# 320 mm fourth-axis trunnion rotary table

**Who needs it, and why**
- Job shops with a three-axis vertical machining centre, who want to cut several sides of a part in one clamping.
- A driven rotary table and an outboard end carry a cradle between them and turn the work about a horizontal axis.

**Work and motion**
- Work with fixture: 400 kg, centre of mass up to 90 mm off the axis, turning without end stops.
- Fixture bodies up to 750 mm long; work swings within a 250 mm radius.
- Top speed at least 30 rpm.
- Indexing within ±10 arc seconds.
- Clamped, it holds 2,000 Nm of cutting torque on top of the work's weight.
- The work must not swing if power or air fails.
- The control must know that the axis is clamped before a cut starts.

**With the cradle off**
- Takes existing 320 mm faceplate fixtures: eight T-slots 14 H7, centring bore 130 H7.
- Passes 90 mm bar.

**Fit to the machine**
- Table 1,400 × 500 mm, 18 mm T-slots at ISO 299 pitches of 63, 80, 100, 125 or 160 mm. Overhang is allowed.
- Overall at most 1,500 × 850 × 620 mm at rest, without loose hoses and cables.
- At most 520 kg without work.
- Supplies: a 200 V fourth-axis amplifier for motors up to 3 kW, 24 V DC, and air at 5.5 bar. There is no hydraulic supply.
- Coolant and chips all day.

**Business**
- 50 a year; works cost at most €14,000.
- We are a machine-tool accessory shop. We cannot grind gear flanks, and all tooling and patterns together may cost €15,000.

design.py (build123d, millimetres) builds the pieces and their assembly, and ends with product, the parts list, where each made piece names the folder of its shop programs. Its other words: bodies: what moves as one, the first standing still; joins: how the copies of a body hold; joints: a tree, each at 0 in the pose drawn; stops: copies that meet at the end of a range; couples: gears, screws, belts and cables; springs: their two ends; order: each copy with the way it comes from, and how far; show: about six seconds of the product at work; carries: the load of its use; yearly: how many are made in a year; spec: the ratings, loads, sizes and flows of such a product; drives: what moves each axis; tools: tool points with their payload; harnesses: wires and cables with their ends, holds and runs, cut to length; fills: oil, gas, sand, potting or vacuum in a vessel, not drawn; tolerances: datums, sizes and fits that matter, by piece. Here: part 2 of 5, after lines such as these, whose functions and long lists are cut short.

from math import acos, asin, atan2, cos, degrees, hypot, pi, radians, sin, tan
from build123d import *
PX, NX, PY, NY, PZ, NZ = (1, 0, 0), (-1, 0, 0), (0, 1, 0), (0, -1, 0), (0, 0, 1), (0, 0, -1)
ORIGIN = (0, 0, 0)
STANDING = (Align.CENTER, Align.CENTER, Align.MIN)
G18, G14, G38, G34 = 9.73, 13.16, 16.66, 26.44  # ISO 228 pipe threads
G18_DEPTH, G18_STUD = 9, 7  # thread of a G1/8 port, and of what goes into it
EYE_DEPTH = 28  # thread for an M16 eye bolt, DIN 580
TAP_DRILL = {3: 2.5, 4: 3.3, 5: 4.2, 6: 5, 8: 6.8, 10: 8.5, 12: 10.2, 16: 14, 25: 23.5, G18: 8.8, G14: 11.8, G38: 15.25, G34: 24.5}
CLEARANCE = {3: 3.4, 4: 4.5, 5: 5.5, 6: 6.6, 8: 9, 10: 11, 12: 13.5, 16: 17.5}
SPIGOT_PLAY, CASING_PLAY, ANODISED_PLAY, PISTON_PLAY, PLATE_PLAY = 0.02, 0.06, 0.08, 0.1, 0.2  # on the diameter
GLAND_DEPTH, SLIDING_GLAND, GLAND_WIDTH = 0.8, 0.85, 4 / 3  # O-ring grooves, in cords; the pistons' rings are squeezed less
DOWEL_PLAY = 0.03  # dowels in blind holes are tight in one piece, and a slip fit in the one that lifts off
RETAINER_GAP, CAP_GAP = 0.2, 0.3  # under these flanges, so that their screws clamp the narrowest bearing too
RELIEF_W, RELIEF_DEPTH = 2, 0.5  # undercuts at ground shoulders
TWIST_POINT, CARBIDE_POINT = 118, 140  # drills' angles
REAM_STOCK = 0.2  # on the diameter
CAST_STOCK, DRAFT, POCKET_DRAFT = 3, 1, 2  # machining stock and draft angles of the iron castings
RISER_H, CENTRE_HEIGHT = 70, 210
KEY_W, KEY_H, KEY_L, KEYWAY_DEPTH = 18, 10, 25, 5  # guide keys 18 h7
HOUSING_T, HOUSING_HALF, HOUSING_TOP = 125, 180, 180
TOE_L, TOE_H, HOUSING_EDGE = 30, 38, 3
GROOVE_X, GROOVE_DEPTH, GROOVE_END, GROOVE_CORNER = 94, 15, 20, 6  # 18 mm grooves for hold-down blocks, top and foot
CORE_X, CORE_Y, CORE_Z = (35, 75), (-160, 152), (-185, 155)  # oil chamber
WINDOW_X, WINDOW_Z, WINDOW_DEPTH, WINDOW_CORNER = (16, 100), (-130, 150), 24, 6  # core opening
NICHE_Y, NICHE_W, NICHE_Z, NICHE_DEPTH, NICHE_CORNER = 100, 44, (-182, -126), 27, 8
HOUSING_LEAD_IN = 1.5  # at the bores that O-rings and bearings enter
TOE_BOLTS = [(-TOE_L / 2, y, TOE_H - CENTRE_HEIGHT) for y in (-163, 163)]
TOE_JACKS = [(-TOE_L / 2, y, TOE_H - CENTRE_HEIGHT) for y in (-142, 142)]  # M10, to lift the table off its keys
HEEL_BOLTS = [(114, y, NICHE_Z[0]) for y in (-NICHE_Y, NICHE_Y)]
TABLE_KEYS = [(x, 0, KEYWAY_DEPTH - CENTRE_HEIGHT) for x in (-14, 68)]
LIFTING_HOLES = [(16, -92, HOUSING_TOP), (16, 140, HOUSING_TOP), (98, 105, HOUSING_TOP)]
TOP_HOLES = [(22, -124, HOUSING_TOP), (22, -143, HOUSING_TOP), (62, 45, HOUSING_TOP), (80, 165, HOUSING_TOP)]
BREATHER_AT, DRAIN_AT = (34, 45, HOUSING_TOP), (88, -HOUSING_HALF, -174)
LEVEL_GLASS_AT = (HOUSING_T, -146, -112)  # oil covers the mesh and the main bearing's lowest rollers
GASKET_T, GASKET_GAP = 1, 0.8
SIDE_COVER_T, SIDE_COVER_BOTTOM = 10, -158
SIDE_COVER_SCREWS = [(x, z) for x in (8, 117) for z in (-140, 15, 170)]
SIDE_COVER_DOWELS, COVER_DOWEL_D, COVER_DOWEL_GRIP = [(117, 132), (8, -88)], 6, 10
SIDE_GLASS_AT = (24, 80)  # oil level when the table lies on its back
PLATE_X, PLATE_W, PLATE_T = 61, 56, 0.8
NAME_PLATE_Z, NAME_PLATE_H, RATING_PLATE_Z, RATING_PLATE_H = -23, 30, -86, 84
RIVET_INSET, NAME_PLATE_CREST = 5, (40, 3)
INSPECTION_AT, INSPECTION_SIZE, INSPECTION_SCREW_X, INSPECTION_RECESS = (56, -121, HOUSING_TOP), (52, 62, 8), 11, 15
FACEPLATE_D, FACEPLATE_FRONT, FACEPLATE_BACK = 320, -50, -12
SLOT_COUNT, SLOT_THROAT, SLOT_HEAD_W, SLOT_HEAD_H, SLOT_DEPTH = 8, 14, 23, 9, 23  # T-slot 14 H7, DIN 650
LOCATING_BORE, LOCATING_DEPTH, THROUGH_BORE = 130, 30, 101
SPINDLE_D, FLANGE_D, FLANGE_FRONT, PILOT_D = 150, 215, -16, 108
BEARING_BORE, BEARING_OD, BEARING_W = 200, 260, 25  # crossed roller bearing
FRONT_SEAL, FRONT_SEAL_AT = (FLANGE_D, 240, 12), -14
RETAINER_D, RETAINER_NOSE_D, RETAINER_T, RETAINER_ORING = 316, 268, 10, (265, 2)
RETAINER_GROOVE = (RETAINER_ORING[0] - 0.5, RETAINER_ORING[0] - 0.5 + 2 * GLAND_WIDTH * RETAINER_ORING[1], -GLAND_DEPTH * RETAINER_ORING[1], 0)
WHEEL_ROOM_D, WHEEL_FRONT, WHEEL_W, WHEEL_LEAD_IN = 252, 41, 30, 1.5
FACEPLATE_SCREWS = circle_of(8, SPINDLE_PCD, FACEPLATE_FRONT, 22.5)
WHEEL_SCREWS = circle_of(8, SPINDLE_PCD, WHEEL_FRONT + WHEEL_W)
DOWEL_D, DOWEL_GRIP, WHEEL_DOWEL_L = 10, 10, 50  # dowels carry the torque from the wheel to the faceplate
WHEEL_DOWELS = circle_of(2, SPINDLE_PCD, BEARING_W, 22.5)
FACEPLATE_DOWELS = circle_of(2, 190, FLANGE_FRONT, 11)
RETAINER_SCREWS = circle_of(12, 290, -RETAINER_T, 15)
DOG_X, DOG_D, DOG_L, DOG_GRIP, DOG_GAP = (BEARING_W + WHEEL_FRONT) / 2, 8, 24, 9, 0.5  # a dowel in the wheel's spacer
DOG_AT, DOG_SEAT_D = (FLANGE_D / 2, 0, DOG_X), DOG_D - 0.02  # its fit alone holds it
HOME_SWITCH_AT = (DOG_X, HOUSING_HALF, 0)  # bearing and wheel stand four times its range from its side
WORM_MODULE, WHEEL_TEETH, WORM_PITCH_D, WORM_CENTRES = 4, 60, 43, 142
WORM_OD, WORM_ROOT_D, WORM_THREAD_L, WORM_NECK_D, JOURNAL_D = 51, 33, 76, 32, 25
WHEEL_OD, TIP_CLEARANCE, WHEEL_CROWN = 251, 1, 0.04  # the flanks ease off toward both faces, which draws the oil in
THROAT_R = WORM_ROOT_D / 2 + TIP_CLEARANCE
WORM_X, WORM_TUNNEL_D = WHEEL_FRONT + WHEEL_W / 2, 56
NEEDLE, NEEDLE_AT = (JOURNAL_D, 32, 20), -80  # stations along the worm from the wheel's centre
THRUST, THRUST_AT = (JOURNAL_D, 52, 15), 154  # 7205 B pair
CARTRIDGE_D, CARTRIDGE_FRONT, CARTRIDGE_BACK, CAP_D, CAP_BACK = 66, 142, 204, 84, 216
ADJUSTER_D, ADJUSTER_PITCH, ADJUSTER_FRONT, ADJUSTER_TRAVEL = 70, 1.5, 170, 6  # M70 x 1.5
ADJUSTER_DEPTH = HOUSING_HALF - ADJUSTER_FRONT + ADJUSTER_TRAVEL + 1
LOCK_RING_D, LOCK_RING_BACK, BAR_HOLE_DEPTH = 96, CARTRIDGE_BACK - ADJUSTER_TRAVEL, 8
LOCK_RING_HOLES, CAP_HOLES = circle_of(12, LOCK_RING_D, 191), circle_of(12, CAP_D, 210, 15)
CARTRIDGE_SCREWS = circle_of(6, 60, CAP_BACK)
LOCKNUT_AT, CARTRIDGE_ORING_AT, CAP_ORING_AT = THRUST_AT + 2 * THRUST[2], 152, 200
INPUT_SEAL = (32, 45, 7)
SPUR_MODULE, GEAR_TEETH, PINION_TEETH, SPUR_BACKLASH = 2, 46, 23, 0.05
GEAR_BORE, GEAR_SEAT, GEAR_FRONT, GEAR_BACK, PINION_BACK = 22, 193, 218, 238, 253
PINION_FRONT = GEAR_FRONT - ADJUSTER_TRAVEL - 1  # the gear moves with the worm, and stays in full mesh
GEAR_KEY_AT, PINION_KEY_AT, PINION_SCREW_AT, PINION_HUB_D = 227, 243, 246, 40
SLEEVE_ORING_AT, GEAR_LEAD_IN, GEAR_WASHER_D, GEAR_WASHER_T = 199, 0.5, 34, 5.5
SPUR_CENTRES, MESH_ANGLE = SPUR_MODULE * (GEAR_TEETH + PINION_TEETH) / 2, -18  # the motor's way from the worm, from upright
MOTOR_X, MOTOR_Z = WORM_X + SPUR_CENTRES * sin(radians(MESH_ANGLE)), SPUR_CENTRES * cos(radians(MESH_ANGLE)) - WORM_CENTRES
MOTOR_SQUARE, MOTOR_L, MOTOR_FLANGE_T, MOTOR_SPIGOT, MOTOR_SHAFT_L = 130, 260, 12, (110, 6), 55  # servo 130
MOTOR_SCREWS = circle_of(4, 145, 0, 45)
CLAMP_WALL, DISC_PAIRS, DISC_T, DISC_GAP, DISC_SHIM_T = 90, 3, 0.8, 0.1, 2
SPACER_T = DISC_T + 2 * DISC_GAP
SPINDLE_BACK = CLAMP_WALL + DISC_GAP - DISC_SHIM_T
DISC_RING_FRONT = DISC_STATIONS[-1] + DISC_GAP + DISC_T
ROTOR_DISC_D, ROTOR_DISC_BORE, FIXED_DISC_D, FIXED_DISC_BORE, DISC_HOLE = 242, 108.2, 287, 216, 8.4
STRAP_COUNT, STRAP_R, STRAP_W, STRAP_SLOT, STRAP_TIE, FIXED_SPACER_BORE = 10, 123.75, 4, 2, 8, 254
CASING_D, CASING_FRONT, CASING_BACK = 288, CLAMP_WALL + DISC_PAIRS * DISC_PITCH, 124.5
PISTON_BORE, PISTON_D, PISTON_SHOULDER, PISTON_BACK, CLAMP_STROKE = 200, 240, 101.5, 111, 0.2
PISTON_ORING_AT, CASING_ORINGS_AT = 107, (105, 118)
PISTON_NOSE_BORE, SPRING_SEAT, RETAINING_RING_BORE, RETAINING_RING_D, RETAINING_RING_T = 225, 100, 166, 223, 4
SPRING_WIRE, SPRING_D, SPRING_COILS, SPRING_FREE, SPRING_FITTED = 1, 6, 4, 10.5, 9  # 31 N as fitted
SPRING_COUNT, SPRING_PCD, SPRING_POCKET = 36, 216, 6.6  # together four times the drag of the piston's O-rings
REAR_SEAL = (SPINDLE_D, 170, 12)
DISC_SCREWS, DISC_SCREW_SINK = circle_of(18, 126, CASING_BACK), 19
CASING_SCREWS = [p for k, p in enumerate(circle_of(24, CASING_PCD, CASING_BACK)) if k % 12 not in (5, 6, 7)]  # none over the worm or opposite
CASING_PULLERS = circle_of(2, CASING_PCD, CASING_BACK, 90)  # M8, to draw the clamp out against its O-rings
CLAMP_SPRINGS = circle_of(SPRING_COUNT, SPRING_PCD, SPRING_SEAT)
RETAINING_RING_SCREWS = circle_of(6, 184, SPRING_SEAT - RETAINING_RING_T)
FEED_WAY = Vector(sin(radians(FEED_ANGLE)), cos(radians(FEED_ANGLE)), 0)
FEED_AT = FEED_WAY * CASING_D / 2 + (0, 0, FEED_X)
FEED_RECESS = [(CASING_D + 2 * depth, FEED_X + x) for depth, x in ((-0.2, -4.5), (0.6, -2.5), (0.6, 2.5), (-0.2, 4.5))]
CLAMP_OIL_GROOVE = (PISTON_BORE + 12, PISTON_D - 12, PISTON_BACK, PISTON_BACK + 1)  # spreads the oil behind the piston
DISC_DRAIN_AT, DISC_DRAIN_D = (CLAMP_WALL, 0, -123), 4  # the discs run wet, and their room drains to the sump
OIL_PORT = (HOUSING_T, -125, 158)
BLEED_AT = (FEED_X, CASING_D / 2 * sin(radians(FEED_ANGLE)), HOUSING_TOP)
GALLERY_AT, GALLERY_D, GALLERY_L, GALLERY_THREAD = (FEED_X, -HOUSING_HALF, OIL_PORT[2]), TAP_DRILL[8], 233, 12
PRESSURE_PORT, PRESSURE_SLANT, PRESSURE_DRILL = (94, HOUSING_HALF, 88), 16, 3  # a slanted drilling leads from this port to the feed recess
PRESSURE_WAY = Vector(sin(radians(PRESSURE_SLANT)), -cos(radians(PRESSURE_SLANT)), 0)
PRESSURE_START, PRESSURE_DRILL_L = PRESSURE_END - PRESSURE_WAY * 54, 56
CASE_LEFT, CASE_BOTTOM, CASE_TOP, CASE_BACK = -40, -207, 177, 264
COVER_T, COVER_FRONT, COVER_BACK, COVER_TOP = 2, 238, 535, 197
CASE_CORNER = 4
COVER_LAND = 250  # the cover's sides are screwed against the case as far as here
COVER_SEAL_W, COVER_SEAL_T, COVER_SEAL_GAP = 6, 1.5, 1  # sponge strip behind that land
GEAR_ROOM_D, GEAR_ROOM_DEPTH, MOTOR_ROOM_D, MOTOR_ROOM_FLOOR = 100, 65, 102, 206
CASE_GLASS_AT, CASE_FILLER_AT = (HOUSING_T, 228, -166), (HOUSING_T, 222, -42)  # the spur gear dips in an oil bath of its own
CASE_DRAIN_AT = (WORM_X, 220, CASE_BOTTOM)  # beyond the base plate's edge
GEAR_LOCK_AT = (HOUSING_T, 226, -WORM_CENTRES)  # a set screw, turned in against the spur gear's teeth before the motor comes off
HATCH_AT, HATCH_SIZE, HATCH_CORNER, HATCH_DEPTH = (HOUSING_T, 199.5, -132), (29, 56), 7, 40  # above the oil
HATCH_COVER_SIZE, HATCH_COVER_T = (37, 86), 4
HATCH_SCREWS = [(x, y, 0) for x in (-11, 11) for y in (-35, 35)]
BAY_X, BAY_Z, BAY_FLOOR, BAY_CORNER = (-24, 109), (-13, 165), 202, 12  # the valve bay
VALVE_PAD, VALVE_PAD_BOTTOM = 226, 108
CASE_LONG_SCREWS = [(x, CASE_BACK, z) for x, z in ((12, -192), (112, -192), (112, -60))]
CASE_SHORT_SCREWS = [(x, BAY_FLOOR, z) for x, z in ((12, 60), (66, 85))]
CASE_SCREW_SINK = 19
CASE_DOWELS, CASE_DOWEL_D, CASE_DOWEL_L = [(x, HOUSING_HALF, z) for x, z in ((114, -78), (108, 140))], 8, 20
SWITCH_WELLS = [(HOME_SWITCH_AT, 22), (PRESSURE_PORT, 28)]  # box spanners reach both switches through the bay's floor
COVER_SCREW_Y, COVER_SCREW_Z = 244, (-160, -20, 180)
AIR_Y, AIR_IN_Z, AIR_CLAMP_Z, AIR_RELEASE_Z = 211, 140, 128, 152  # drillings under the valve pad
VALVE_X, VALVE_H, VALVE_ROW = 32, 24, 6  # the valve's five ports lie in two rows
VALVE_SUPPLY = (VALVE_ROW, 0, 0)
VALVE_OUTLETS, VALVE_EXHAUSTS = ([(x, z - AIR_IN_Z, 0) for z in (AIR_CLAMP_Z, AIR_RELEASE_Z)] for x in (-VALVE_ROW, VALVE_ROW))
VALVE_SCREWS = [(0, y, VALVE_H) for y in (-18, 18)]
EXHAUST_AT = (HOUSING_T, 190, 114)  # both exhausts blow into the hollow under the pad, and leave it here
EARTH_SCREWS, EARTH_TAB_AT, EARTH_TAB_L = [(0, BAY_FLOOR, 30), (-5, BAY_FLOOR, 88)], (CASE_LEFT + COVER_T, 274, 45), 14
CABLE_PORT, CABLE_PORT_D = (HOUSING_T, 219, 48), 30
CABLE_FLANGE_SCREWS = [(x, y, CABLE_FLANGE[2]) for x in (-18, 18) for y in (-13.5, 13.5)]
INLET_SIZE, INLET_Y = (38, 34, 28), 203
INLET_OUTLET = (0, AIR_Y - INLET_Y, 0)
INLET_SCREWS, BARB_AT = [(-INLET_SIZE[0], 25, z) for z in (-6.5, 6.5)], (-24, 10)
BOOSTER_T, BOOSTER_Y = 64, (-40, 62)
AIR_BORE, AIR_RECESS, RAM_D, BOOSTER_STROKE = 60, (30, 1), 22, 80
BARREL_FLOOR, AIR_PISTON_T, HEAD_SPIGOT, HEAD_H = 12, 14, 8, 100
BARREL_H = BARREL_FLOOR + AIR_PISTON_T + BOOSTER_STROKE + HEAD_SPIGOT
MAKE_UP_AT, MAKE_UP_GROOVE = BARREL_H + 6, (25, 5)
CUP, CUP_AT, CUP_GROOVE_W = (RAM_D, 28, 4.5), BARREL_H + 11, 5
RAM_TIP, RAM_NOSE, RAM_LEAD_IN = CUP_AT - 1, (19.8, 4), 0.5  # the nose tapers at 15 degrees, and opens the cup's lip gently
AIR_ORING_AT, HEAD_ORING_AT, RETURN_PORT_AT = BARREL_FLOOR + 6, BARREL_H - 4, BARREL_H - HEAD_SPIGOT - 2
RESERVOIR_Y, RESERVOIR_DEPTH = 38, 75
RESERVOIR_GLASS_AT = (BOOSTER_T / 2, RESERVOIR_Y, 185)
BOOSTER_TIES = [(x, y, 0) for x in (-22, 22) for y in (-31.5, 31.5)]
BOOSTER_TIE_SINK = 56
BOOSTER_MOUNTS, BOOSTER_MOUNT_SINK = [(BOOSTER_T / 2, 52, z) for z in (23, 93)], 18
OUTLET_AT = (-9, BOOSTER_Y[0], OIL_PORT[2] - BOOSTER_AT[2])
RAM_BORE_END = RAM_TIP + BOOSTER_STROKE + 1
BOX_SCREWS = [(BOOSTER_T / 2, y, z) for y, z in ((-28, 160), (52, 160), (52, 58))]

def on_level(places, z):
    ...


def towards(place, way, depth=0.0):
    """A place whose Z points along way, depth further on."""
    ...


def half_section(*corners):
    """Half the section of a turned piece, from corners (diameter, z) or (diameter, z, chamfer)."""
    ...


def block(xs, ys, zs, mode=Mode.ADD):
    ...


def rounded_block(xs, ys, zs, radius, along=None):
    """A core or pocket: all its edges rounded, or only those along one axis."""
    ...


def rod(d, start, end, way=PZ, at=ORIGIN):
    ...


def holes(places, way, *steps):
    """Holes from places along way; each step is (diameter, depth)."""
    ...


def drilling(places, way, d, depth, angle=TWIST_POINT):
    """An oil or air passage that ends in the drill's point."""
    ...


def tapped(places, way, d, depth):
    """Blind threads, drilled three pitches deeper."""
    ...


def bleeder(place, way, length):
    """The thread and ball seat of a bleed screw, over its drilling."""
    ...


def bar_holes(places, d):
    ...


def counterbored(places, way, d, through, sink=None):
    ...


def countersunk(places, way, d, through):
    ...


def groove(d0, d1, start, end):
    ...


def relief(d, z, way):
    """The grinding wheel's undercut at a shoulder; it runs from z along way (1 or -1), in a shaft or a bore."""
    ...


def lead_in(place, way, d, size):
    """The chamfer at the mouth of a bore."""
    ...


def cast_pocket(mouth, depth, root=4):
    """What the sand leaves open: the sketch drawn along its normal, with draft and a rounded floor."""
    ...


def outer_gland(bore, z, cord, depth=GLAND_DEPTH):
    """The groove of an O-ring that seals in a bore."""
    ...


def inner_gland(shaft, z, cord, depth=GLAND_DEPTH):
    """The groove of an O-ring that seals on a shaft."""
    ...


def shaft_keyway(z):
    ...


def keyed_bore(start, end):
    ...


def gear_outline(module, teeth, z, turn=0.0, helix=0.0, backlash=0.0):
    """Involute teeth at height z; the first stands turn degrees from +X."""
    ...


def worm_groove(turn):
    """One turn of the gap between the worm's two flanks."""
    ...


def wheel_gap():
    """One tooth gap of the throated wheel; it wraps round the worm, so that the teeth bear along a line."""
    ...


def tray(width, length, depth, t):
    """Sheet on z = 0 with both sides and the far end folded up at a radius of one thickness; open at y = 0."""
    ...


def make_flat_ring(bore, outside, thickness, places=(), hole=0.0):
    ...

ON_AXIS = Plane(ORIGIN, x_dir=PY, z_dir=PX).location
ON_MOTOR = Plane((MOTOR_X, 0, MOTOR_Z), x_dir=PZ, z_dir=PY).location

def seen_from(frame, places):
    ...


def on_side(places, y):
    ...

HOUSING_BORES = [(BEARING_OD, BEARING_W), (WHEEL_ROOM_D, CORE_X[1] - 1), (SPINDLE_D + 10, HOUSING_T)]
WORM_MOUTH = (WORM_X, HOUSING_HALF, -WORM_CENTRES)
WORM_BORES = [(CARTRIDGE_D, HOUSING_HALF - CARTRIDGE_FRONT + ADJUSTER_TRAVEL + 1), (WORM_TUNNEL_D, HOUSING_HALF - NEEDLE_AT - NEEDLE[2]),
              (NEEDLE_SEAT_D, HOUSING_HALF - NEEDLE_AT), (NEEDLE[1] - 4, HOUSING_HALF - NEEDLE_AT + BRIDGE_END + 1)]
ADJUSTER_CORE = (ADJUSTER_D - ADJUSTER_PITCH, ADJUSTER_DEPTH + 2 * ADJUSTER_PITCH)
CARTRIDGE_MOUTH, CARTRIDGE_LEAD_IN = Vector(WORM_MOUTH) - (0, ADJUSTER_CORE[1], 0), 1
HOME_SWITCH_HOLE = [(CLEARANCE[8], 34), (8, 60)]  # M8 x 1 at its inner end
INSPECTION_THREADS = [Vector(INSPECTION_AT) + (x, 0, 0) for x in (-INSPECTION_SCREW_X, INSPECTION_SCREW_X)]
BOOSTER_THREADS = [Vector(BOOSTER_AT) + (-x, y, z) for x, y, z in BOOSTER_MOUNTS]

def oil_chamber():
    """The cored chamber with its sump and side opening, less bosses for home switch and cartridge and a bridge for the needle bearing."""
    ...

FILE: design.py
def make_table_housing():
    foot, across = -CENTRE_HEIGHT, (-HOUSING_HALF, HOUSING_HALF)
    groove_x = (GROOVE_X - KEY_W / 2, GROOVE_X + KEY_W / 2)
    with BuildPart() as housing:
        with BuildSketch(Plane.XZ) as side:
            Polygon((-TOE_L, foot), (HOUSING_T, foot), (HOUSING_T, HOUSING_TOP), (0, HOUSING_TOP),
                    (0, foot + TOE_H), (-TOE_L, foot + TOE_H), align=None)
            chamfer(side.vertices().group_by(Axis.Y)[-1], HOUSING_EDGE)
            fillet(side.vertices().group_by(Axis.Y)[1], HOUSING_EDGE)
        extrude(amount=HOUSING_HALF, both=True)
        add(oil_chamber(), mode=Mode.SUBTRACT)
        for _, y, _ in HEEL_BOLTS:
            add(rounded_block((HOUSING_T - NICHE_DEPTH, HOUSING_T), (y - NICHE_W / 2, y + NICHE_W / 2), NICHE_Z, NICHE_CORNER, Axis.X),
                mode=Mode.SUBTRACT)
        # Spindle line
        holes([ORIGIN], PX, *HOUSING_BORES)
        holes([(HOUSING_T, 0, 0)], NX, (CASING_D, HOUSING_T - CLAMP_WALL))
        lead_in(ORIGIN, PX, BEARING_OD, HOUSING_LEAD_IN)
        lead_in((HOUSING_T, 0, 0), NX, CASING_D, HOUSING_LEAD_IN)
        tapped(seen_from(ON_AXIS, on_level(RETAINER_SCREWS, 0)), PX, 8, 18)
        tapped(seen_from(ON_AXIS, on_level(CASING_SCREWS, CLAMP_WALL)), NX, 8, CLAMP_WALL - CORE_X[1] + 4)
        holes([DISC_DRAIN_AT], NX, (DISC_DRAIN_D, CLAMP_WALL - CORE_X[1]))
        # Worm line
        holes([WORM_MOUTH], NY, (ADJUSTER_D, ADJUSTER_DEPTH), ADJUSTER_CORE, *WORM_BORES)
        lead_in(CARTRIDGE_MOUTH, NY, CARTRIDGE_D, CARTRIDGE_LEAD_IN)
        tapped(on_side(CASE_LONG_SCREWS + CASE_SHORT_SCREWS, HOUSING_HALF), NY, 8, 18)
        holes(CASE_DOWELS, NY, (CASE_DOWEL_D, CASE_DOWEL_L / 2))
        holes([HOME_SWITCH_AT], NY, *HOME_SWITCH_HOLE)
        # Foot and hold-down grooves
        block((-TOE_L, HOUSING_T), (-KEY_W / 2, KEY_W / 2), (foot, foot + KEYWAY_DEPTH), Mode.SUBTRACT)
        block(groove_x, across, (foot, foot + GROOVE_DEPTH), Mode.SUBTRACT)
        add(rounded_block(groove_x, (-HOUSING_HALF - 10, GROOVE_END), (HOUSING_TOP - GROOVE_DEPTH, HOUSING_TOP), GROOVE_CORNER, Axis.Z),
            mode=Mode.SUBTRACT)
        tapped(TABLE_KEYS, PZ, 6, 12)
        counterbored(TOE_BOLTS, NZ, 12, TOE_H)
        holes(TOE_JACKS, NZ, (10, TOE_H), (CLEARANCE[10], TOE_H / 2))
        holes(HEEL_BOLTS, NZ, (CLEARANCE[12], NICHE_Z[0] - foot))
        # Side cover and top
        tapped(on_side(SIDE_COVER_SCREWS, -HOUSING_HALF), PY, 6, 15)
        holes(on_side(SIDE_COVER_DOWELS, -HOUSING_HALF), PY, (COVER_DOWEL_D, COVER_DOWEL_GRIP))
        tapped(LIFTING_HOLES, NZ, 16, EYE_DEPTH)
        tapped(TOP_HOLES, NZ, 8, 12)
        holes([INSPECTION_AT], NZ, (10, HOUSING_TOP - CORE_Z[1] + 2))  # a dial gauge reaches the wheel's teeth here
        tapped(INSPECTION_THREADS, NZ, 5, 11)
        # Gear oil: filler G3/8, drain G3/8, level glass G1/4
        holes([BREATHER_AT], NZ, (G38, 13))
        drilling([BREATHER_AT], NZ, TAP_DRILL[G38], 38)
        holes([DRAIN_AT], PY, (24, 1), (G38, 14), (TAP_DRILL[G38], 28))
        holes([LEVEL_GLASS_AT], NX, (G14, 13), (TAP_DRILL[G14], 34))
        # Clamp oil: ports G1/4 for the feed and the pressure switch, gallery and bleed
        for port, way in ((OIL_PORT, NX), (PRESSURE_PORT, NY)):
            holes([port], way, (G14, 13), (TAP_DRILL[G14], 16))
        holes([PRESSURE_START], PRESSURE_WAY, (PRESSURE_DRILL, PRESSURE_DRILL_L))
        holes([GALLERY_AT], PY, (8, GALLERY_THREAD), (GALLERY_D, GALLERY_L))
        revolve(ON_AXIS * half_section(*FEED_RECESS), Axis.X, mode=Mode.SUBTRACT)
        bleeder(BLEED_AT, NZ, 50)
        tapped(BOOSTER_THREADS, NX, 8, 17)
    return housing.part


def side_outline():
    """The side cover's outline with its holes; Y is up."""
    with BuildSketch() as outline:
        with Locations((0, SIDE_COVER_BOTTOM)):
            Rectangle(HOUSING_T, HOUSING_TOP - SIDE_COVER_BOTTOM, align=Align.MIN)
        chamfer(outline.vertices(), 3)
        with Locations((GROOVE_X, HOUSING_TOP)):
            RectangleRounded(KEY_W, 2 * GROOVE_DEPTH, 2, mode=Mode.SUBTRACT)
        with Locations(*SIDE_COVER_SCREWS):
            Circle(CLEARANCE[6] / 2, mode=Mode.SUBTRACT)
        with Locations(*SIDE_COVER_DOWELS):
            Circle(COVER_DOWEL_D / 2, mode=Mode.SUBTRACT)
    return outline.sketch


def rivet_places(height, x=0.0, y=0.0, z=0.0):
    return [(x + i * (PLATE_W / 2 - RIVET_INSET), y + j * (height / 2 - RIVET_INSET), z) for i in (-1, 1) for j in (-1, 1)]


PLATE_RIVETS = (rivet_places(NAME_PLATE_H, PLATE_X, NAME_PLATE_Z, SIDE_COVER_T)
                + rivet_places(RATING_PLATE_H, PLATE_X, RATING_PLATE_Z, SIDE_COVER_T))


def make_side_cover():
    with BuildPart() as cover:
        extrude(side_outline(), SIDE_COVER_T)
        counterbored([(*p, SIDE_COVER_T) for p in SIDE_COVER_SCREWS], NZ, 6, SIDE_COVER_T)
        holes([(*SIDE_GLASS_AT, 0)], PZ, (G14, SIDE_COVER_T))
        holes(PLATE_RIVETS, NZ, (2, 6))
    return cover.part


def make_side_gasket():
    with BuildPart() as gasket:
        extrude(side_outline(), GASKET_T)
        add(rounded_block(WINDOW_X, WINDOW_Z, (0, GASKET_T), WINDOW_CORNER, Axis.Z), mode=Mode.SUBTRACT)
    return gasket.part


def data_plate(height):
    with BuildPart() as plate:
        Box(PLATE_W, height, PLATE_T, align=STANDING)
        chamfer(plate.edges().filter_by(Axis.Z), 5)
        holes(rivet_places(height), PZ, (2.2, PLATE_T))
    return plate.part


def make_name_plate():
    with BuildPart() as plate:
        add(data_plate(NAME_PLATE_H))
        with BuildSketch():
            with Locations((0, NAME_PLATE_H / 2)):
                Trapezoid(*NAME_PLATE_CREST, 45, align=(Align.CENTER, Align.MIN))
        extrude(amount=PLATE_T)
    return plate.part


def make_rating_plate():
    return data_plate(RATING_PLATE_H)


INSPECTION_SCREWS = [(x, 0, INSPECTION_SIZE[2]) for x in (-INSPECTION_SCREW_X, INSPECTION_SCREW_X)]


def make_inspection_cover():
    with BuildPart() as cover:
        Box(*INSPECTION_SIZE, align=STANDING)
        chamfer(cover.edges().filter_by(Axis.Z), 1.5)
        countersunk(INSPECTION_SCREWS, NZ, 5, INSPECTION_SIZE[2])
        holes([ORIGIN], PZ, (INSPECTION_RECESS, 2 * GLAND_DEPTH))  # O-ring 11 x 2
    return cover.part


# ---- Spindle
def faceplate_section():
    return half_section((SPINDLE_D, FACEPLATE_FRONT, 1), (FACEPLATE_D, FACEPLATE_FRONT, 1), (FACEPLATE_D, FACEPLATE_BACK, 1.5),
                        (RETAINER_NOSE_D + 4, FACEPLATE_BACK), (RETAINER_NOSE_D + 4, FLANGE_FRONT), (SPINDLE_D, FLANGE_FRONT, 1))


def make_faceplate():
    throat, head = SLOT_THROAT / 2, SLOT_HEAD_W / 2
    floor = FACEPLATE_FRONT + SLOT_DEPTH
    with BuildPart() as plate:
        revolve(faceplate_section(), Axis.Z)
        with BuildSketch(Plane.XY.offset(floor)):
            with PolarLocations(FACEPLATE_D / 2, SLOT_COUNT):
                Rectangle(FACEPLATE_D - THROUGH_BORE, 2 * throat)
        extrude(amount=-SLOT_DEPTH, mode=Mode.SUBTRACT)
        with BuildSketch(Plane.XY.offset(floor)):
            with PolarLocations(FACEPLATE_D / 2, SLOT_COUNT):
                Rectangle(FACEPLATE_D - THROUGH_BORE, 2 * head)
        extrude(amount=-SLOT_HEAD_H, mode=Mode.SUBTRACT)
        counterbored(FACEPLATE_SCREWS, PZ, 10, FLANGE_FRONT - FACEPLATE_FRONT)
        holes(FACEPLATE_DOWELS, NZ, (DOWEL_D + DOWEL_PLAY, DOWEL_GRIP + 1))
    return plate.part


def make_spindle():
    # The step behind the bearing is ground to that bearing's width, so that the wheel's spacer nips the inner ring
    nose, seat, pilot = FACEPLATE_FRONT + 0.5, SPINDLE_D - SPIGOT_PLAY, PILOT_D - SPIGOT_PLAY
    floor = FACEPLATE_FRONT + LOCATING_DEPTH
    with BuildPart() as spindle:
        revolve(half_section((LOCATING_BORE, nose, 1), (seat, nose, 1), (seat, FLANGE_FRONT), (FLANGE_D, FLANGE_FRONT, 1.5),
                             (FLANGE_D, 0), (BEARING_BORE, 0), (BEARING_BORE, BEARING_W, 1), (seat, BEARING_W),
                             (seat, SPINDLE_BACK, 1), (pilot, SPINDLE_BACK), (pilot, DISC_RING_FRONT + 4, 0.5),
                             (THROUGH_BORE, DISC_RING_FRONT + 4), (THROUGH_BORE, floor, 1), (LOCATING_BORE, floor)), Axis.Z)
        for d, z, way in ((seat, FLANGE_FRONT, -1), (BEARING_BORE, 0, 1), (seat, BEARING_W, 1), (pilot, SPINDLE_BACK, 1),
                          (LOCATING_BORE, floor, -1)):
            relief(d, z, way)
        tapped(on_level(FACEPLATE_SCREWS, FLANGE_FRONT), PZ, 10, 20)
        tapped(on_level(WHEEL_SCREWS, BEARING_W), NZ, 10, 18)
        tapped(on_level(DISC_SCREWS, SPINDLE_BACK), NZ, 8, 18)
        holes(FACEPLATE_DOWELS, PZ, (DOWEL_D, DOWEL_GRIP))
        holes(WHEEL_DOWELS, NZ, (DOWEL_D, DOWEL_GRIP))
    return spindle.part


def retainer_section():
    bore, nose = FRONT_SEAL[1], FRONT_SEAL_AT - 0.5
    return half_section((bore, nose, 0.5), (RETAINER_NOSE_D, nose, 0.5), (RETAINER_NOSE_D, -RETAINER_T), (RETAINER_D, -RETAINER_T, 1.5),
                        (RETAINER_D, -RETAINER_GAP), (BEARING_OD - 1, -RETAINER_GAP), (BEARING_OD - 1, 0), (bore, 0))


def make_bearing_retainer():
    with BuildPart() as ring:
        revolve(retainer_section(), Axis.Z)
        groove(*RETAINER_GROOVE)
        countersunk(RETAINER_SCREWS, PZ, 8, RETAINER_T)
    return ring.part


def make_wheel_spacer():
    with BuildPart() as spacer:
        revolve(half_section((SPINDLE_D, BEARING_W, 1), (FLANGE_D, BEARING_W, 0.5), (FLANGE_D, WHEEL_FRONT, 0.5),
                             (SPINDLE_D, WHEEL_FRONT, 0.5)), Axis.Z)
        holes(on_level(WHEEL_SCREWS, WHEEL_FRONT), NZ, (CLEARANCE[10], WHEEL_FRONT - BEARING_W))
        holes(WHEEL_DOWELS, PZ, (DOWEL_D, WHEEL_FRONT - BEARING_W))
        holes([DOG_AT], NX, (DOG_SEAT_D, DOG_GRIP))
    return spacer.part


def wheel_blank():
    back = WHEEL_FRONT + WHEEL_W
    with BuildPart() as blank:
        revolve(half_section((SPINDLE_D, WHEEL_FRONT, WHEEL_LEAD_IN), (WHEEL_OD, WHEEL_FRONT, 1), (WHEEL_OD, back, 1), (SPINDLE_D, back)), Axis.Z)
    return blank.part


def make_worm_wheel():
    gap = wheel_gap()
    with BuildPart() as wheel:
        add(wheel_blank())
        with Locations((0, 0, WORM_X)):
            Torus(WORM_CENTRES, THROAT_R, mode=Mode.SUBTRACT)
        with PolarLocations(0, WHEEL_TEETH):
            add(gap, mode=Mode.SUBTRACT)
        counterbored(WHEEL_SCREWS, NZ, 10, WHEEL_W)
        holes(on_level(WHEEL_DOWELS, WHEEL_FRONT), PZ, (DOWEL_D, WHEEL_W))
    return wheel.part


# ---- Worm and spur stage
WORM_TAIL, WORM_END = NEEDLE_AT - 3, GEAR_BACK - 0.5


def worm_blank():
    half, seat, neck = WORM_THREAD_L / 2, GEAR_BORE - SPIGOT_PLAY, NEEDLE_AT + NEEDLE[2] + ADJUSTER_TRAVEL + RELIEF_W + 1
    with BuildPart() as blank:
        revolve(half_section((0, WORM_TAIL), (JOURNAL_D, WORM_TAIL, 1.5), (JOURNAL_D, neck), (WORM_NECK_D, neck, 1), (WORM_NECK_D, -half),
                             (WORM_OD, -half, 3), (WORM_OD, half, 3), (WORM_NECK_D, half), (WORM_NECK_D, THRUST_AT),
                             (JOURNAL_D, THRUST_AT), (JOURNAL_D, GEAR_SEAT, 1), (seat, GEAR_SEAT), (seat, WORM_END, 0.5), (0, WORM_END)),
                Axis.Z)
        for d, z, way in ((JOURNAL_D, neck, -1), (JOURNAL_D, THRUST_AT, 1), (seat, GEAR_SEAT, 1)):
            relief(d, z, way)
        groove(JOURNAL_D - 2.3, JOURNAL_D + 1, LOCKNUT_AT - 2.5, LOCKNUT_AT + 0.5)  # run-out of the M25 x 1.5 thread
    return blank.part


def make_worm():
    with BuildPart() as worm:
        add(worm_blank())
        for turn in range(-4, 4):
            add(worm_groove(turn), mode=Mode.SUBTRACT)
        shaft_keyway(GEAR_KEY_AT)
        tapped([(0, 0, WORM_END)], NZ, 6, 14)
    return worm.part


def make_worm_cartridge():
    pilot = CARTRIDGE_D - SPIGOT_PLAY
    with BuildPart() as cartridge:
        revolve(half_section((INPUT_SEAL[1], CARTRIDGE_FRONT), (pilot, CARTRIDGE_FRONT, 1), (pilot, ADJUSTER_FRONT), (ADJUSTER_D, ADJUSTER_FRONT, 1),
                             (ADJUSTER_D, CARTRIDGE_BACK, 1), (THRUST[1], CARTRIDGE_BACK, 1), (THRUST[1], THRUST_AT),
                             (INPUT_SEAL[1], THRUST_AT)), Axis.Z)
        relief(pilot, ADJUSTER_FRONT, -1)
        outer_gland(CARTRIDGE_D, CARTRIDGE_ORING_AT, 2)
        tapped(on_level(CARTRIDGE_SCREWS, CARTRIDGE_BACK), NZ, 4, 11)
    return cartridge.part


def make_lock_ring():
    # Tightened against the housing, it takes the play out of the cartridge's thread
    with BuildPart() as ring:
        revolve(half_section((ADJUSTER_D, HOUSING_HALF), (LOCK_RING_D, HOUSING_HALF, 0.5), (LOCK_RING_D, LOCK_RING_BACK, 0.5),
                             (ADJUSTER_D, LOCK_RING_BACK)), Axis.Z)
        bar_holes(LOCK_RING_HOLES, 10)
    return ring.part


def make_cartridge_cap():
    spigot, flange = THRUST[1] - SPIGOT_PLAY, CARTRIDGE_BACK + CAP_GAP
    with BuildPart() as cap:
        revolve(half_section((INPUT_SEAL[1], LOCKNUT_AT), (spigot, LOCKNUT_AT, 0.5), (spigot, flange),
                             (CAP_D, flange), (CAP_D, CAP_BACK, 0.5), (INPUT_SEAL[1], CAP_BACK, 0.5)), Axis.Z)
        outer_gland(THRUST[1], CAP_ORING_AT, 2)
        counterbored(CARTRIDGE_SCREWS, NZ, 4, CAP_BACK - CARTRIDGE_BACK)
        bar_holes(CAP_HOLES, 6)
    return cap.part


def make_seal_sleeve():
    # The input seal runs on it, and its O-ring keeps the oil out of the gear's keyway
    with BuildPart() as sleeve:
        revolve(half_section((GEAR_BORE, GEAR_SEAT), (INPUT_SEAL[0], GEAR_SEAT, 1), (INPUT_SEAL[0], GEAR_FRONT), (GEAR_BORE, GEAR_FRONT)), Axis.Z)
        inner_gland(GEAR_BORE, SLEEVE_ORING_AT, 2)
    return sleeve.part


def make_spur_gear():
    # The teeth of gear and pinion are set off from the keyways, so that the pair meshes with both keys up
    with BuildPart() as gear:
        extrude(gear_outline(SPUR_MODULE, GEAR_TEETH, GEAR_FRONT, MESH_ANGLE, backlash=SPUR_BACKLASH), GEAR_BACK - GEAR_FRONT)
        keyed_bore(GEAR_FRONT, GEAR_BACK)
        lead_in((0, 0, GEAR_FRONT), PZ, GEAR_BORE, GEAR_LEAD_IN)
    return gear.part


def make_gear_washer():
    with BuildPart() as washer:
        Cylinder(GEAR_WASHER_D / 2, GEAR_WASHER_T, align=STANDING)
        countersunk([(0, 0, GEAR_WASHER_T)], NZ, 6, GEAR_WASHER_T)
    return washer.part


def make_motor_pinion():
    with BuildPart() as pinion:
        extrude(gear_outline(SPUR_MODULE, PINION_TEETH, PINION_FRONT, MESH_ANGLE, backlash=SPUR_BACKLASH), GEAR_BACK + 1 - PINION_FRONT)
        rod(PINION_HUB_D, GEAR_BACK + 1, PINION_BACK)
        keyed_bore(PINION_FRONT, PINION_BACK)
        holes([(GEAR_BORE / 2, 0, PINION_SCREW_AT)], PX, (5, 12))
    return pinion.part


# ---- Table clamp
def make_disc_shim():
    # It is ground to suit once the spindle is in, so that the first disc stands its gap from the housing's wall
    return make_flat_ring(ROTOR_DISC_BORE, SPINDLE_D - 2, DISC_SHIM_T, DISC_SCREWS, DISC_HOLE)


def make_turning_disc():
    return make_flat_ring(ROTOR_DISC_BORE, ROTOR_DISC_D, DISC_T, DISC_SCREWS, DISC_HOLE)


def make_turning_spacer():
    return make_flat_ring(ROTOR_DISC_BORE, SPINDLE_D - 2, SPACER_T, DISC_SCREWS, DISC_HOLE)


def make_fixed_disc():
    # Two rows of slots leave straps between the screwed rim and the friction ring: stiff in turning, soft along the axis
    pitch = 360 / STRAP_COUNT
    with BuildPart() as disc:
        add(make_flat_ring(FIXED_DISC_BORE, FIXED_DISC_D, DISC_T, CASING_SCREWS, DISC_HOLE))
        with BuildSketch():
            for side, start in ((1, 0), (-1, pitch / 2)):
                r = STRAP_R + side * (STRAP_W + STRAP_SLOT) / 2
                tie = degrees((STRAP_TIE + STRAP_SLOT) / r)
                with PolarLocations(0, STRAP_COUNT, start):
                    SlotArc(Edge.make_circle(r, start_angle=tie / 2, end_angle=pitch - tie / 2), STRAP_SLOT)
        extrude(amount=DISC_T, mode=Mode.SUBTRACT)
    return disc.part


def make_fixed_spacer():
    return make_flat_ring(FIXED_SPACER_BORE, FIXED_DISC_D, SPACER_T, CASING_SCREWS, DISC_HOLE)


def make_disc_ring():
    with BuildPart() as ring:
        revolve(half_section((PILOT_D, DISC_RING_FRONT, 0.5), (SPINDLE_D, DISC_RING_FRONT, 0.5), (SPINDLE_D, CASING_BACK, 1.5),
                             (THROUGH_BORE, CASING_BACK, 1), (THROUGH_BORE, DISC_RING_FRONT + 4.5), (PILOT_D, DISC_RING_FRONT + 4.5)),
                Axis.Z)
        counterbored(DISC_SCREWS, NZ, 8, CASING_BACK - DISC_RING_FRONT, DISC_SCREW_SINK)
    return ring.part


def make_clamp_casing():
    outside, bore, seal_floor = CASING_D - CASING_PLAY, SPINDLE_D + 3, CASING_BACK - REAR_SEAL[2]
    with BuildPart() as casing:
        revolve(half_section((bore, SPRING_SEAT), (PISTON_BORE, SPRING_SEAT, 1), (PISTON_BORE, PISTON_BACK), (PISTON_D, PISTON_BACK),
                             (PISTON_D, CASING_FRONT, 1.5), (outside, CASING_FRONT, 1), (outside, CASING_BACK, 0.5),
                             (REAR_SEAL[1], CASING_BACK, 0.5), (REAR_SEAL[1], seal_floor), (bore, seal_floor)), Axis.Z)
        groove(*CLAMP_OIL_GROOVE)
        for z in CASING_ORINGS_AT:
            outer_gland(CASING_D, z, 3)
        drilling([FEED_AT], -FEED_WAY, 3, 32)
        counterbored(CASING_SCREWS, NZ, 8, CASING_BACK - CASING_FRONT)
        tapped(CASING_PULLERS, NZ, 8, 14)
        tapped(on_level(RETAINING_RING_SCREWS, SPRING_SEAT), PZ, 4, 10)
    return casing.part


def make_clamp_piston():
    bore, outside, nose = PISTON_BORE + PISTON_PLAY, PISTON_D - PISTON_PLAY, CASING_FRONT + CLAMP_STROKE
    with BuildPart() as piston:
        revolve(half_section((bore, PISTON_SHOULDER), (PISTON_NOSE_BORE, PISTON_SHOULDER), (PISTON_NOSE_BORE, nose, 0.5),
                             (outside, nose, 0.5), (outside, PISTON_BACK, 0.5), (bore, PISTON_BACK, 0.5)), Axis.Z)
        outer_gland(PISTON_D, PISTON_ORING_AT, 3, SLIDING_GLAND)
        inner_gland(PISTON_BORE, PISTON_ORING_AT, 3, SLIDING_GLAND)
        holes(CLAMP_SPRINGS, PZ, (SPRING_POCKET, SPRING_FITTED))
    return piston.part


def make_retaining_ring():
    with BuildPart() as ring:
        with BuildSketch(Plane.XY.offset(SPRING_SEAT)):
            Circle(RETAINING_RING_D / 2)
            Circle(RETAINING_RING_BORE / 2, mode=Mode.SUBTRACT)
        extrude(amount=-RETAINING_RING_T)
        countersunk(RETAINING_RING_SCREWS, PZ, 4, RETAINING_RING_T)
    return ring.part


def make_return_spring():
    return make_flat_ring(SPRING_D - 2 * SPRING_WIRE, SPRING_D, SPRING_FITTED)


# ---- Gear case, motor cover and air inlet
AIR_OUTLETS = [(HOUSING_T, AIR_Y, z) for z in (AIR_CLAMP_Z, AIR_RELEASE_Z)]
ON_VALVE = Plane((VALVE_X, VALVE_PAD, AIR_IN_Z), x_dir=NX, z_dir=PY).location
ON_HATCH = Plane(HATCH_AT, x_dir=PY, z_dir=PX).location
ON_CABLE_PORT = Plane(CABLE_PORT, x_dir=PZ, z_dir=PX).location
SPIGOT_STEP, SPIGOT_CORNER = COVER_T + COVER_SEAL_GAP, COVER_T - COVER_SEAL_GAP
SPIGOT_X, SPIGOT_Z = (CASE_LEFT + SPIGOT_STEP, HOUSING_T - SPIGOT_STEP), (CASE_BOTTOM + SPIGOT_STEP, COVER_TOP - SPIGOT_STEP)
LAND_X, LAND_Z = (CASE_LEFT + COVER_T, HOUSING_T - COVER_T), (SPIGOT_Z[0] - 0.5, SPIGOT_Z[1] + 0.5)
MOTOR_SEAT, MOTOR_ORING = (MOTOR_X, CASE_BACK, MOTOR_Z), (115, 2)
MOTOR_GROOVE_BORE, MOTOR_GROOVE_W, MOTOR_GROOVE_DEPTH = MOTOR_ORING[0] - 0.5, 3, GLAND_DEPTH * MOTOR_ORING[1]  # under its flange
COVER_THREADS = [[(x, COVER_SCREW_Y, z) for z in COVER_SCREW_Z] for x in LAND_X]
AIR_INLET = (CASE_LEFT, AIR_Y, AIR_IN_Z)
INLET_THREADS = [(CASE_LEFT, INLET_Y + y, AIR_IN_Z + z) for _, y, z in INLET_SCREWS]
VALVE_PORTS, EXHAUST_PORTS = seen_from(ON_VALVE, [VALVE_SUPPLY, *VALVE_OUTLETS]), seen_from(ON_VALVE, VALVE_EXHAUSTS)
VALVE_THREADS = seen_from(ON_VALVE, on_level(VALVE_SCREWS, 0))
HATCH_THREADS, CABLE_THREADS = seen_from(ON_HATCH, HATCH_SCREWS), seen_from(ON_CABLE_PORT, on_level(CABLE_FLANGE_SCREWS, 0))


def motor_room():
    """The cast room round the pinion; it opens into the gear's room."""
    with BuildSketch(Plane(towards(MOTOR_SEAT, NY, -CAST_STOCK))) as mouth:
        Circle(MOTOR_ROOM_D / 2)
    return cast_pocket(mouth.sketch, CASE_BACK + CAST_STOCK - MOTOR_ROOM_FLOOR)


def pad_hollow():
    """Keeps the wall under the valve pad even, and gathers the valve's exhaust."""
    with BuildSketch(Plane((50, HOUSING_HALF - CAST_STOCK, AIR_IN_Z - 4), x_dir=PX, z_dir=PY)) as mouth:
        RectangleRounded(88, 56, BAY_CORNER)
    return cast_pocket(mouth.sketch, 22)

def make_gear_case():
    with BuildPart() as case:
        add(rounded_block((CASE_LEFT, HOUSING_T), (HOUSING_HALF, COVER_FRONT), (CASE_BOTTOM, CASE_TOP), CASE_CORNER, Axis.Y))
        add(rounded_block(LAND_X, (COVER_FRONT, COVER_LAND), LAND_Z, COVER_T, Axis.Y))
        add(rounded_block(SPIGOT_X, (COVER_LAND, CASE_BACK), SPIGOT_Z, SPIGOT_CORNER, Axis.Y))
        add(rounded_block(BAY_X, (VALVE_PAD, CASE_BACK), BAY_Z, BAY_CORNER, Axis.Y), mode=Mode.SUBTRACT)
        add(rounded_block(BAY_X, (BAY_FLOOR, CASE_BACK), (BAY_Z[0], VALVE_PAD_BOTTOM), BAY_CORNER, Axis.Y), mode=Mode.SUBTRACT)
        add([motor_room(), pad_hollow()], mode=Mode.SUBTRACT)
        holes([WORM_MOUTH], PY, (GEAR_ROOM_D, GEAR_ROOM_DEPTH))
        # Hatch over the backlash adjuster
        with BuildSketch(Plane(ON_HATCH)):
            RectangleRounded(*HATCH_SIZE, HATCH_CORNER)
        extrude(amount=-HATCH_DEPTH, mode=Mode.SUBTRACT)
        tapped(HATCH_THREADS, NX, 5, 10)
        holes([GEAR_LOCK_AT], NX, (10, 20))  # M10, through to the gear's room
        # Gear oil: filler G1/4, level glass G1/4, drain G3/8
        holes([CASE_FILLER_AT], NX, (G14, 13), (TAP_DRILL[G14], 66))
        holes([CASE_GLASS_AT], NX, (G14, 13), (TAP_DRILL[G14], 34))
        holes([CASE_DRAIN_AT], PZ, (G38, 18))
        # Servo 130 input; two dowels set the gears' centre distance
        holes([MOTOR_SEAT], NY, (MOTOR_SPIGOT[0], MOTOR_SPIGOT[1] + 0.5))
        with BuildSketch(Plane(towards(MOTOR_SEAT, NY))):
            Circle(MOTOR_GROOVE_BORE / 2 + MOTOR_GROOVE_W)
            Circle(MOTOR_GROOVE_BORE / 2, mode=Mode.SUBTRACT)
        extrude(amount=MOTOR_GROOVE_DEPTH, mode=Mode.SUBTRACT)
        tapped(seen_from(ON_MOTOR, on_level(MOTOR_SCREWS, CASE_BACK)), NY, 8, CASE_BACK - HOUSING_HALF - GEAR_ROOM_DEPTH)
        holes(CASE_DOWELS, PY, (CASE_DOWEL_D + DOWEL_PLAY, CASE_DOWEL_L / 2 + 2))
        counterbored(CASE_LONG_SCREWS, NY, 8, CASE_BACK - HOUSING_HALF, CASE_SCREW_SINK)
        holes(CASE_SHORT_SCREWS, NY, (CLEARANCE[8], BAY_FLOOR - HOUSING_HALF))
        for place, d in SWITCH_WELLS:
            holes([place], PY, (d, BAY_FLOOR - HOUSING_HALF))
        for side, way in zip(COVER_THREADS, (PX, NX)):
            tapped(side, way, 5, 10)
        # Air: inlet to the valve, its outlets to two ports G1/8, its exhausts to the silencer
        holes([AIR_INLET], PX, (6.5, VALVE_X - VALVE_ROW - CASE_LEFT + 3))
        tapped(AIR_OUTLETS, NX, G18, G18_DEPTH)
        holes(AIR_OUTLETS, NX, (TAP_DRILL[G18], HOUSING_T - VALVE_X - VALVE_ROW + 3))
        holes(VALVE_PORTS, NY, (4, VALVE_PAD - AIR_Y))
        holes(EXHAUST_PORTS, NY, (4, VALVE_PAD - EXHAUST_AT[1]))
        holes([EXHAUST_AT], NX, (G18, G18_DEPTH), (TAP_DRILL[G18], 45))
        tapped(VALVE_THREADS, NY, 3, 8)
        tapped(INLET_THREADS, PX, 5, 10)
        tapped(EARTH_SCREWS, NY, 5, 10)
        holes([CABLE_PORT], NX, (CABLE_PORT_D, HOUSING_T - BAY_X[1]))
        tapped(CABLE_THREADS, NX, 4, 9)
    return case.part


def hatch_outline():
    with BuildSketch() as outline:
        RectangleRounded(*HATCH_COVER_SIZE, 4)
        with Locations(*HATCH_SCREWS):
            Circle(CLEARANCE[5] / 2, mode=Mode.SUBTRACT)
    return outline.sketch


def make_hatch_cover():
    with BuildPart() as cover:
        extrude(hatch_outline(), HATCH_COVER_T)
    return cover.part


def make_hatch_gasket():
    with BuildPart() as gasket:
        with BuildSketch():
            add(hatch_outline())
            RectangleRounded(*HATCH_SIZE, HATCH_CORNER, mode=Mode.SUBTRACT)
        extrude(amount=GASKET_T)
    return gasket.part


COVER_MIDDLE = (COVER_TOP + CASE_BOTTOM) / 2
COVER_SIZE = (COVER_TOP - CASE_BOTTOM, COVER_BACK - COVER_FRONT, HOUSING_T - CASE_LEFT - COVER_T)
COVER_HOLES = [(COVER_MIDDLE - z, COVER_SCREW_Y - COVER_FRONT, 0) for z in COVER_SCREW_Z]


def make_motor_cover():
    # X is down about the cover's middle, Y runs back from its open end
    with BuildPart() as cover:
        add(tray(*COVER_SIZE, COVER_T))
        holes(COVER_HOLES, PZ, (CLEARANCE[5], COVER_T))
    return cover.part


def make_motor_cover_side():
    with BuildPart() as side:
        Box(*COVER_SIZE[:2], COVER_T, align=(Align.CENTER, Align.MIN, Align.MIN))
        holes(COVER_HOLES, PZ, (CLEARANCE[5], COVER_T))
    return side.part


def make_cover_seal():
    # Stuck round the gear case's spigot; the cover's rim rides up its slanted edge
    width, height = SPIGOT_X[1] - SPIGOT_X[0], SPIGOT_Z[1] - SPIGOT_Z[0]
    with BuildPart() as seal:
        with BuildSketch(Plane((sum(SPIGOT_X) / 2, COVER_LAND, COVER_MIDDLE), x_dir=PX, z_dir=PY)):
            for out, mode in ((COVER_SEAL_T, Mode.ADD), (0, Mode.SUBTRACT)):
                RectangleRounded(width + 2 * out, height + 2 * out, SPIGOT_CORNER + out, mode=mode)
        extrude(amount=COVER_SEAL_W)
        chamfer(seal.faces().sort_by(Axis.Y)[-1].outer_wire().edges(), COVER_SEAL_GAP)
    return seal.part


def make_air_inlet_block():
    length, width, height = INLET_SIZE
    with BuildPart() as inlet:
        block((-length, 0), (0, width), (-height / 2, height / 2))
        chamfer(inlet.edges().filter_by(Axis.X), 1.5)
        holes([(*BARB_AT, height / 2)], NZ, (G18, G18_DEPTH), (TAP_DRILL[G18], 18))  # G1/8
        holes([INLET_OUTLET], NX, (10, 2 * GLAND_DEPTH), (5, -BARB_AT[0]))
        counterbored(INLET_SCREWS, PX, 5, length)
    return inlet.part


# ---- Booster
BOOSTER_X = (-BOOSTER_T / 2, BOOSTER_T / 2)
BOOSTER_AIR_PORTS = [ORIGIN, (0, RESERVOIR_Y, 0)]
BOOSTER_PLUGS = [(0, BOOSTER_Y[1], z) for z in (RETURN_PORT_AT, MAKE_UP_AT)]


def make_booster_barrel():
    with BuildPart() as barrel:
        block(BOOSTER_X, BOOSTER_Y, (0, BARREL_H))
        chamfer(barrel.edges().filter_by(Axis.Z), 1)
        holes([(0, 0, BARREL_H)], NZ, (AIR_BORE, BARREL_H - BARREL_FLOOR))
        lead_in((0, 0, BARREL_H), NZ, AIR_BORE, 1)
        holes(BOOSTER_AIR_PORTS, PZ, (G18, G18_DEPTH))
        drilling(BOOSTER_AIR_PORTS, PZ, TAP_DRILL[G18], RETURN_PORT_AT - 1, CARBIDE_POINT)
        tapped(BOOSTER_PLUGS[:1], NY, 6, 10)
        holes(BOOSTER_PLUGS[:1], NY, (4, BOOSTER_Y[1]))
        counterbored(BOOSTER_TIES, PZ, 6, BARREL_H, BOOSTER_TIE_SINK)
        counterbored(BOOSTER_MOUNTS, NX, 8, BOOSTER_T, BOOSTER_MOUNT_SINK)
        tapped(BOX_SCREWS[2:], NX, 5, 11)
    return barrel.part


def make_booster_head():
    top, mouth, spigot = BARREL_H + HEAD_H, BARREL_H - HEAD_SPIGOT, AIR_BORE - ANODISED_PLAY
    with BuildPart() as head:
        block(BOOSTER_X, BOOSTER_Y, (BARREL_H, top))
        chamfer(head.edges().filter_by(Axis.Z), 1)
        revolve(half_section((0, mouth), (spigot, mouth, 0.5), (spigot, BARREL_H), (0, BARREL_H)), Axis.Z)
        holes([(0, 0, mouth)], PZ, (RAM_D, RAM_BORE_END - mouth))
        drilling([(0, 0, RAM_BORE_END)], PZ, RAM_D - REAM_STOCK, 1, CARBIDE_POINT)
        outer_gland(AIR_BORE, HEAD_ORING_AT, 2)
        lead_in((0, 0, mouth), PZ, RAM_D, RAM_LEAD_IN)
        inner_gland(RAM_D - PISTON_PLAY, HEAD_ORING_AT, 2, SLIDING_GLAND)
        groove(RAM_D - 1, CUP[1], CUP_AT, CUP_AT + CUP_GROOVE_W)
        # At rest the ram has left the cup, and the reservoir tops up the oil past its nose; no seal crosses a port
        groove(RAM_D - 1, MAKE_UP_GROOVE[0], MAKE_UP_AT - MAKE_UP_GROOVE[1] / 2, MAKE_UP_AT + MAKE_UP_GROOVE[1] / 2)
        holes([(0, RESERVOIR_Y, top)], NZ, (G34, 14), (TAP_DRILL[G34], RESERVOIR_DEPTH), (8, top - MAKE_UP_AT + 1))
        tapped(BOOSTER_PLUGS[1:], NY, 6, 10)
        holes(BOOSTER_PLUGS[1:], NY, (4, BOOSTER_Y[1]))
        holes([RESERVOIR_GLASS_AT], NX, (G14, 10), (TAP_DRILL[G14], BOOSTER_T / 2))
        tapped([OUTLET_AT], PY, G18, G18_DEPTH)
        drilling([OUTLET_AT], PY, 6, -OUTLET_AT[1], CARBIDE_POINT)
        tapped(on_level(BOOSTER_TIES, BARREL_H), PZ, 6, 15)
        tapped(BOX_SCREWS[:2], NX, 5, 11)
    return head.part
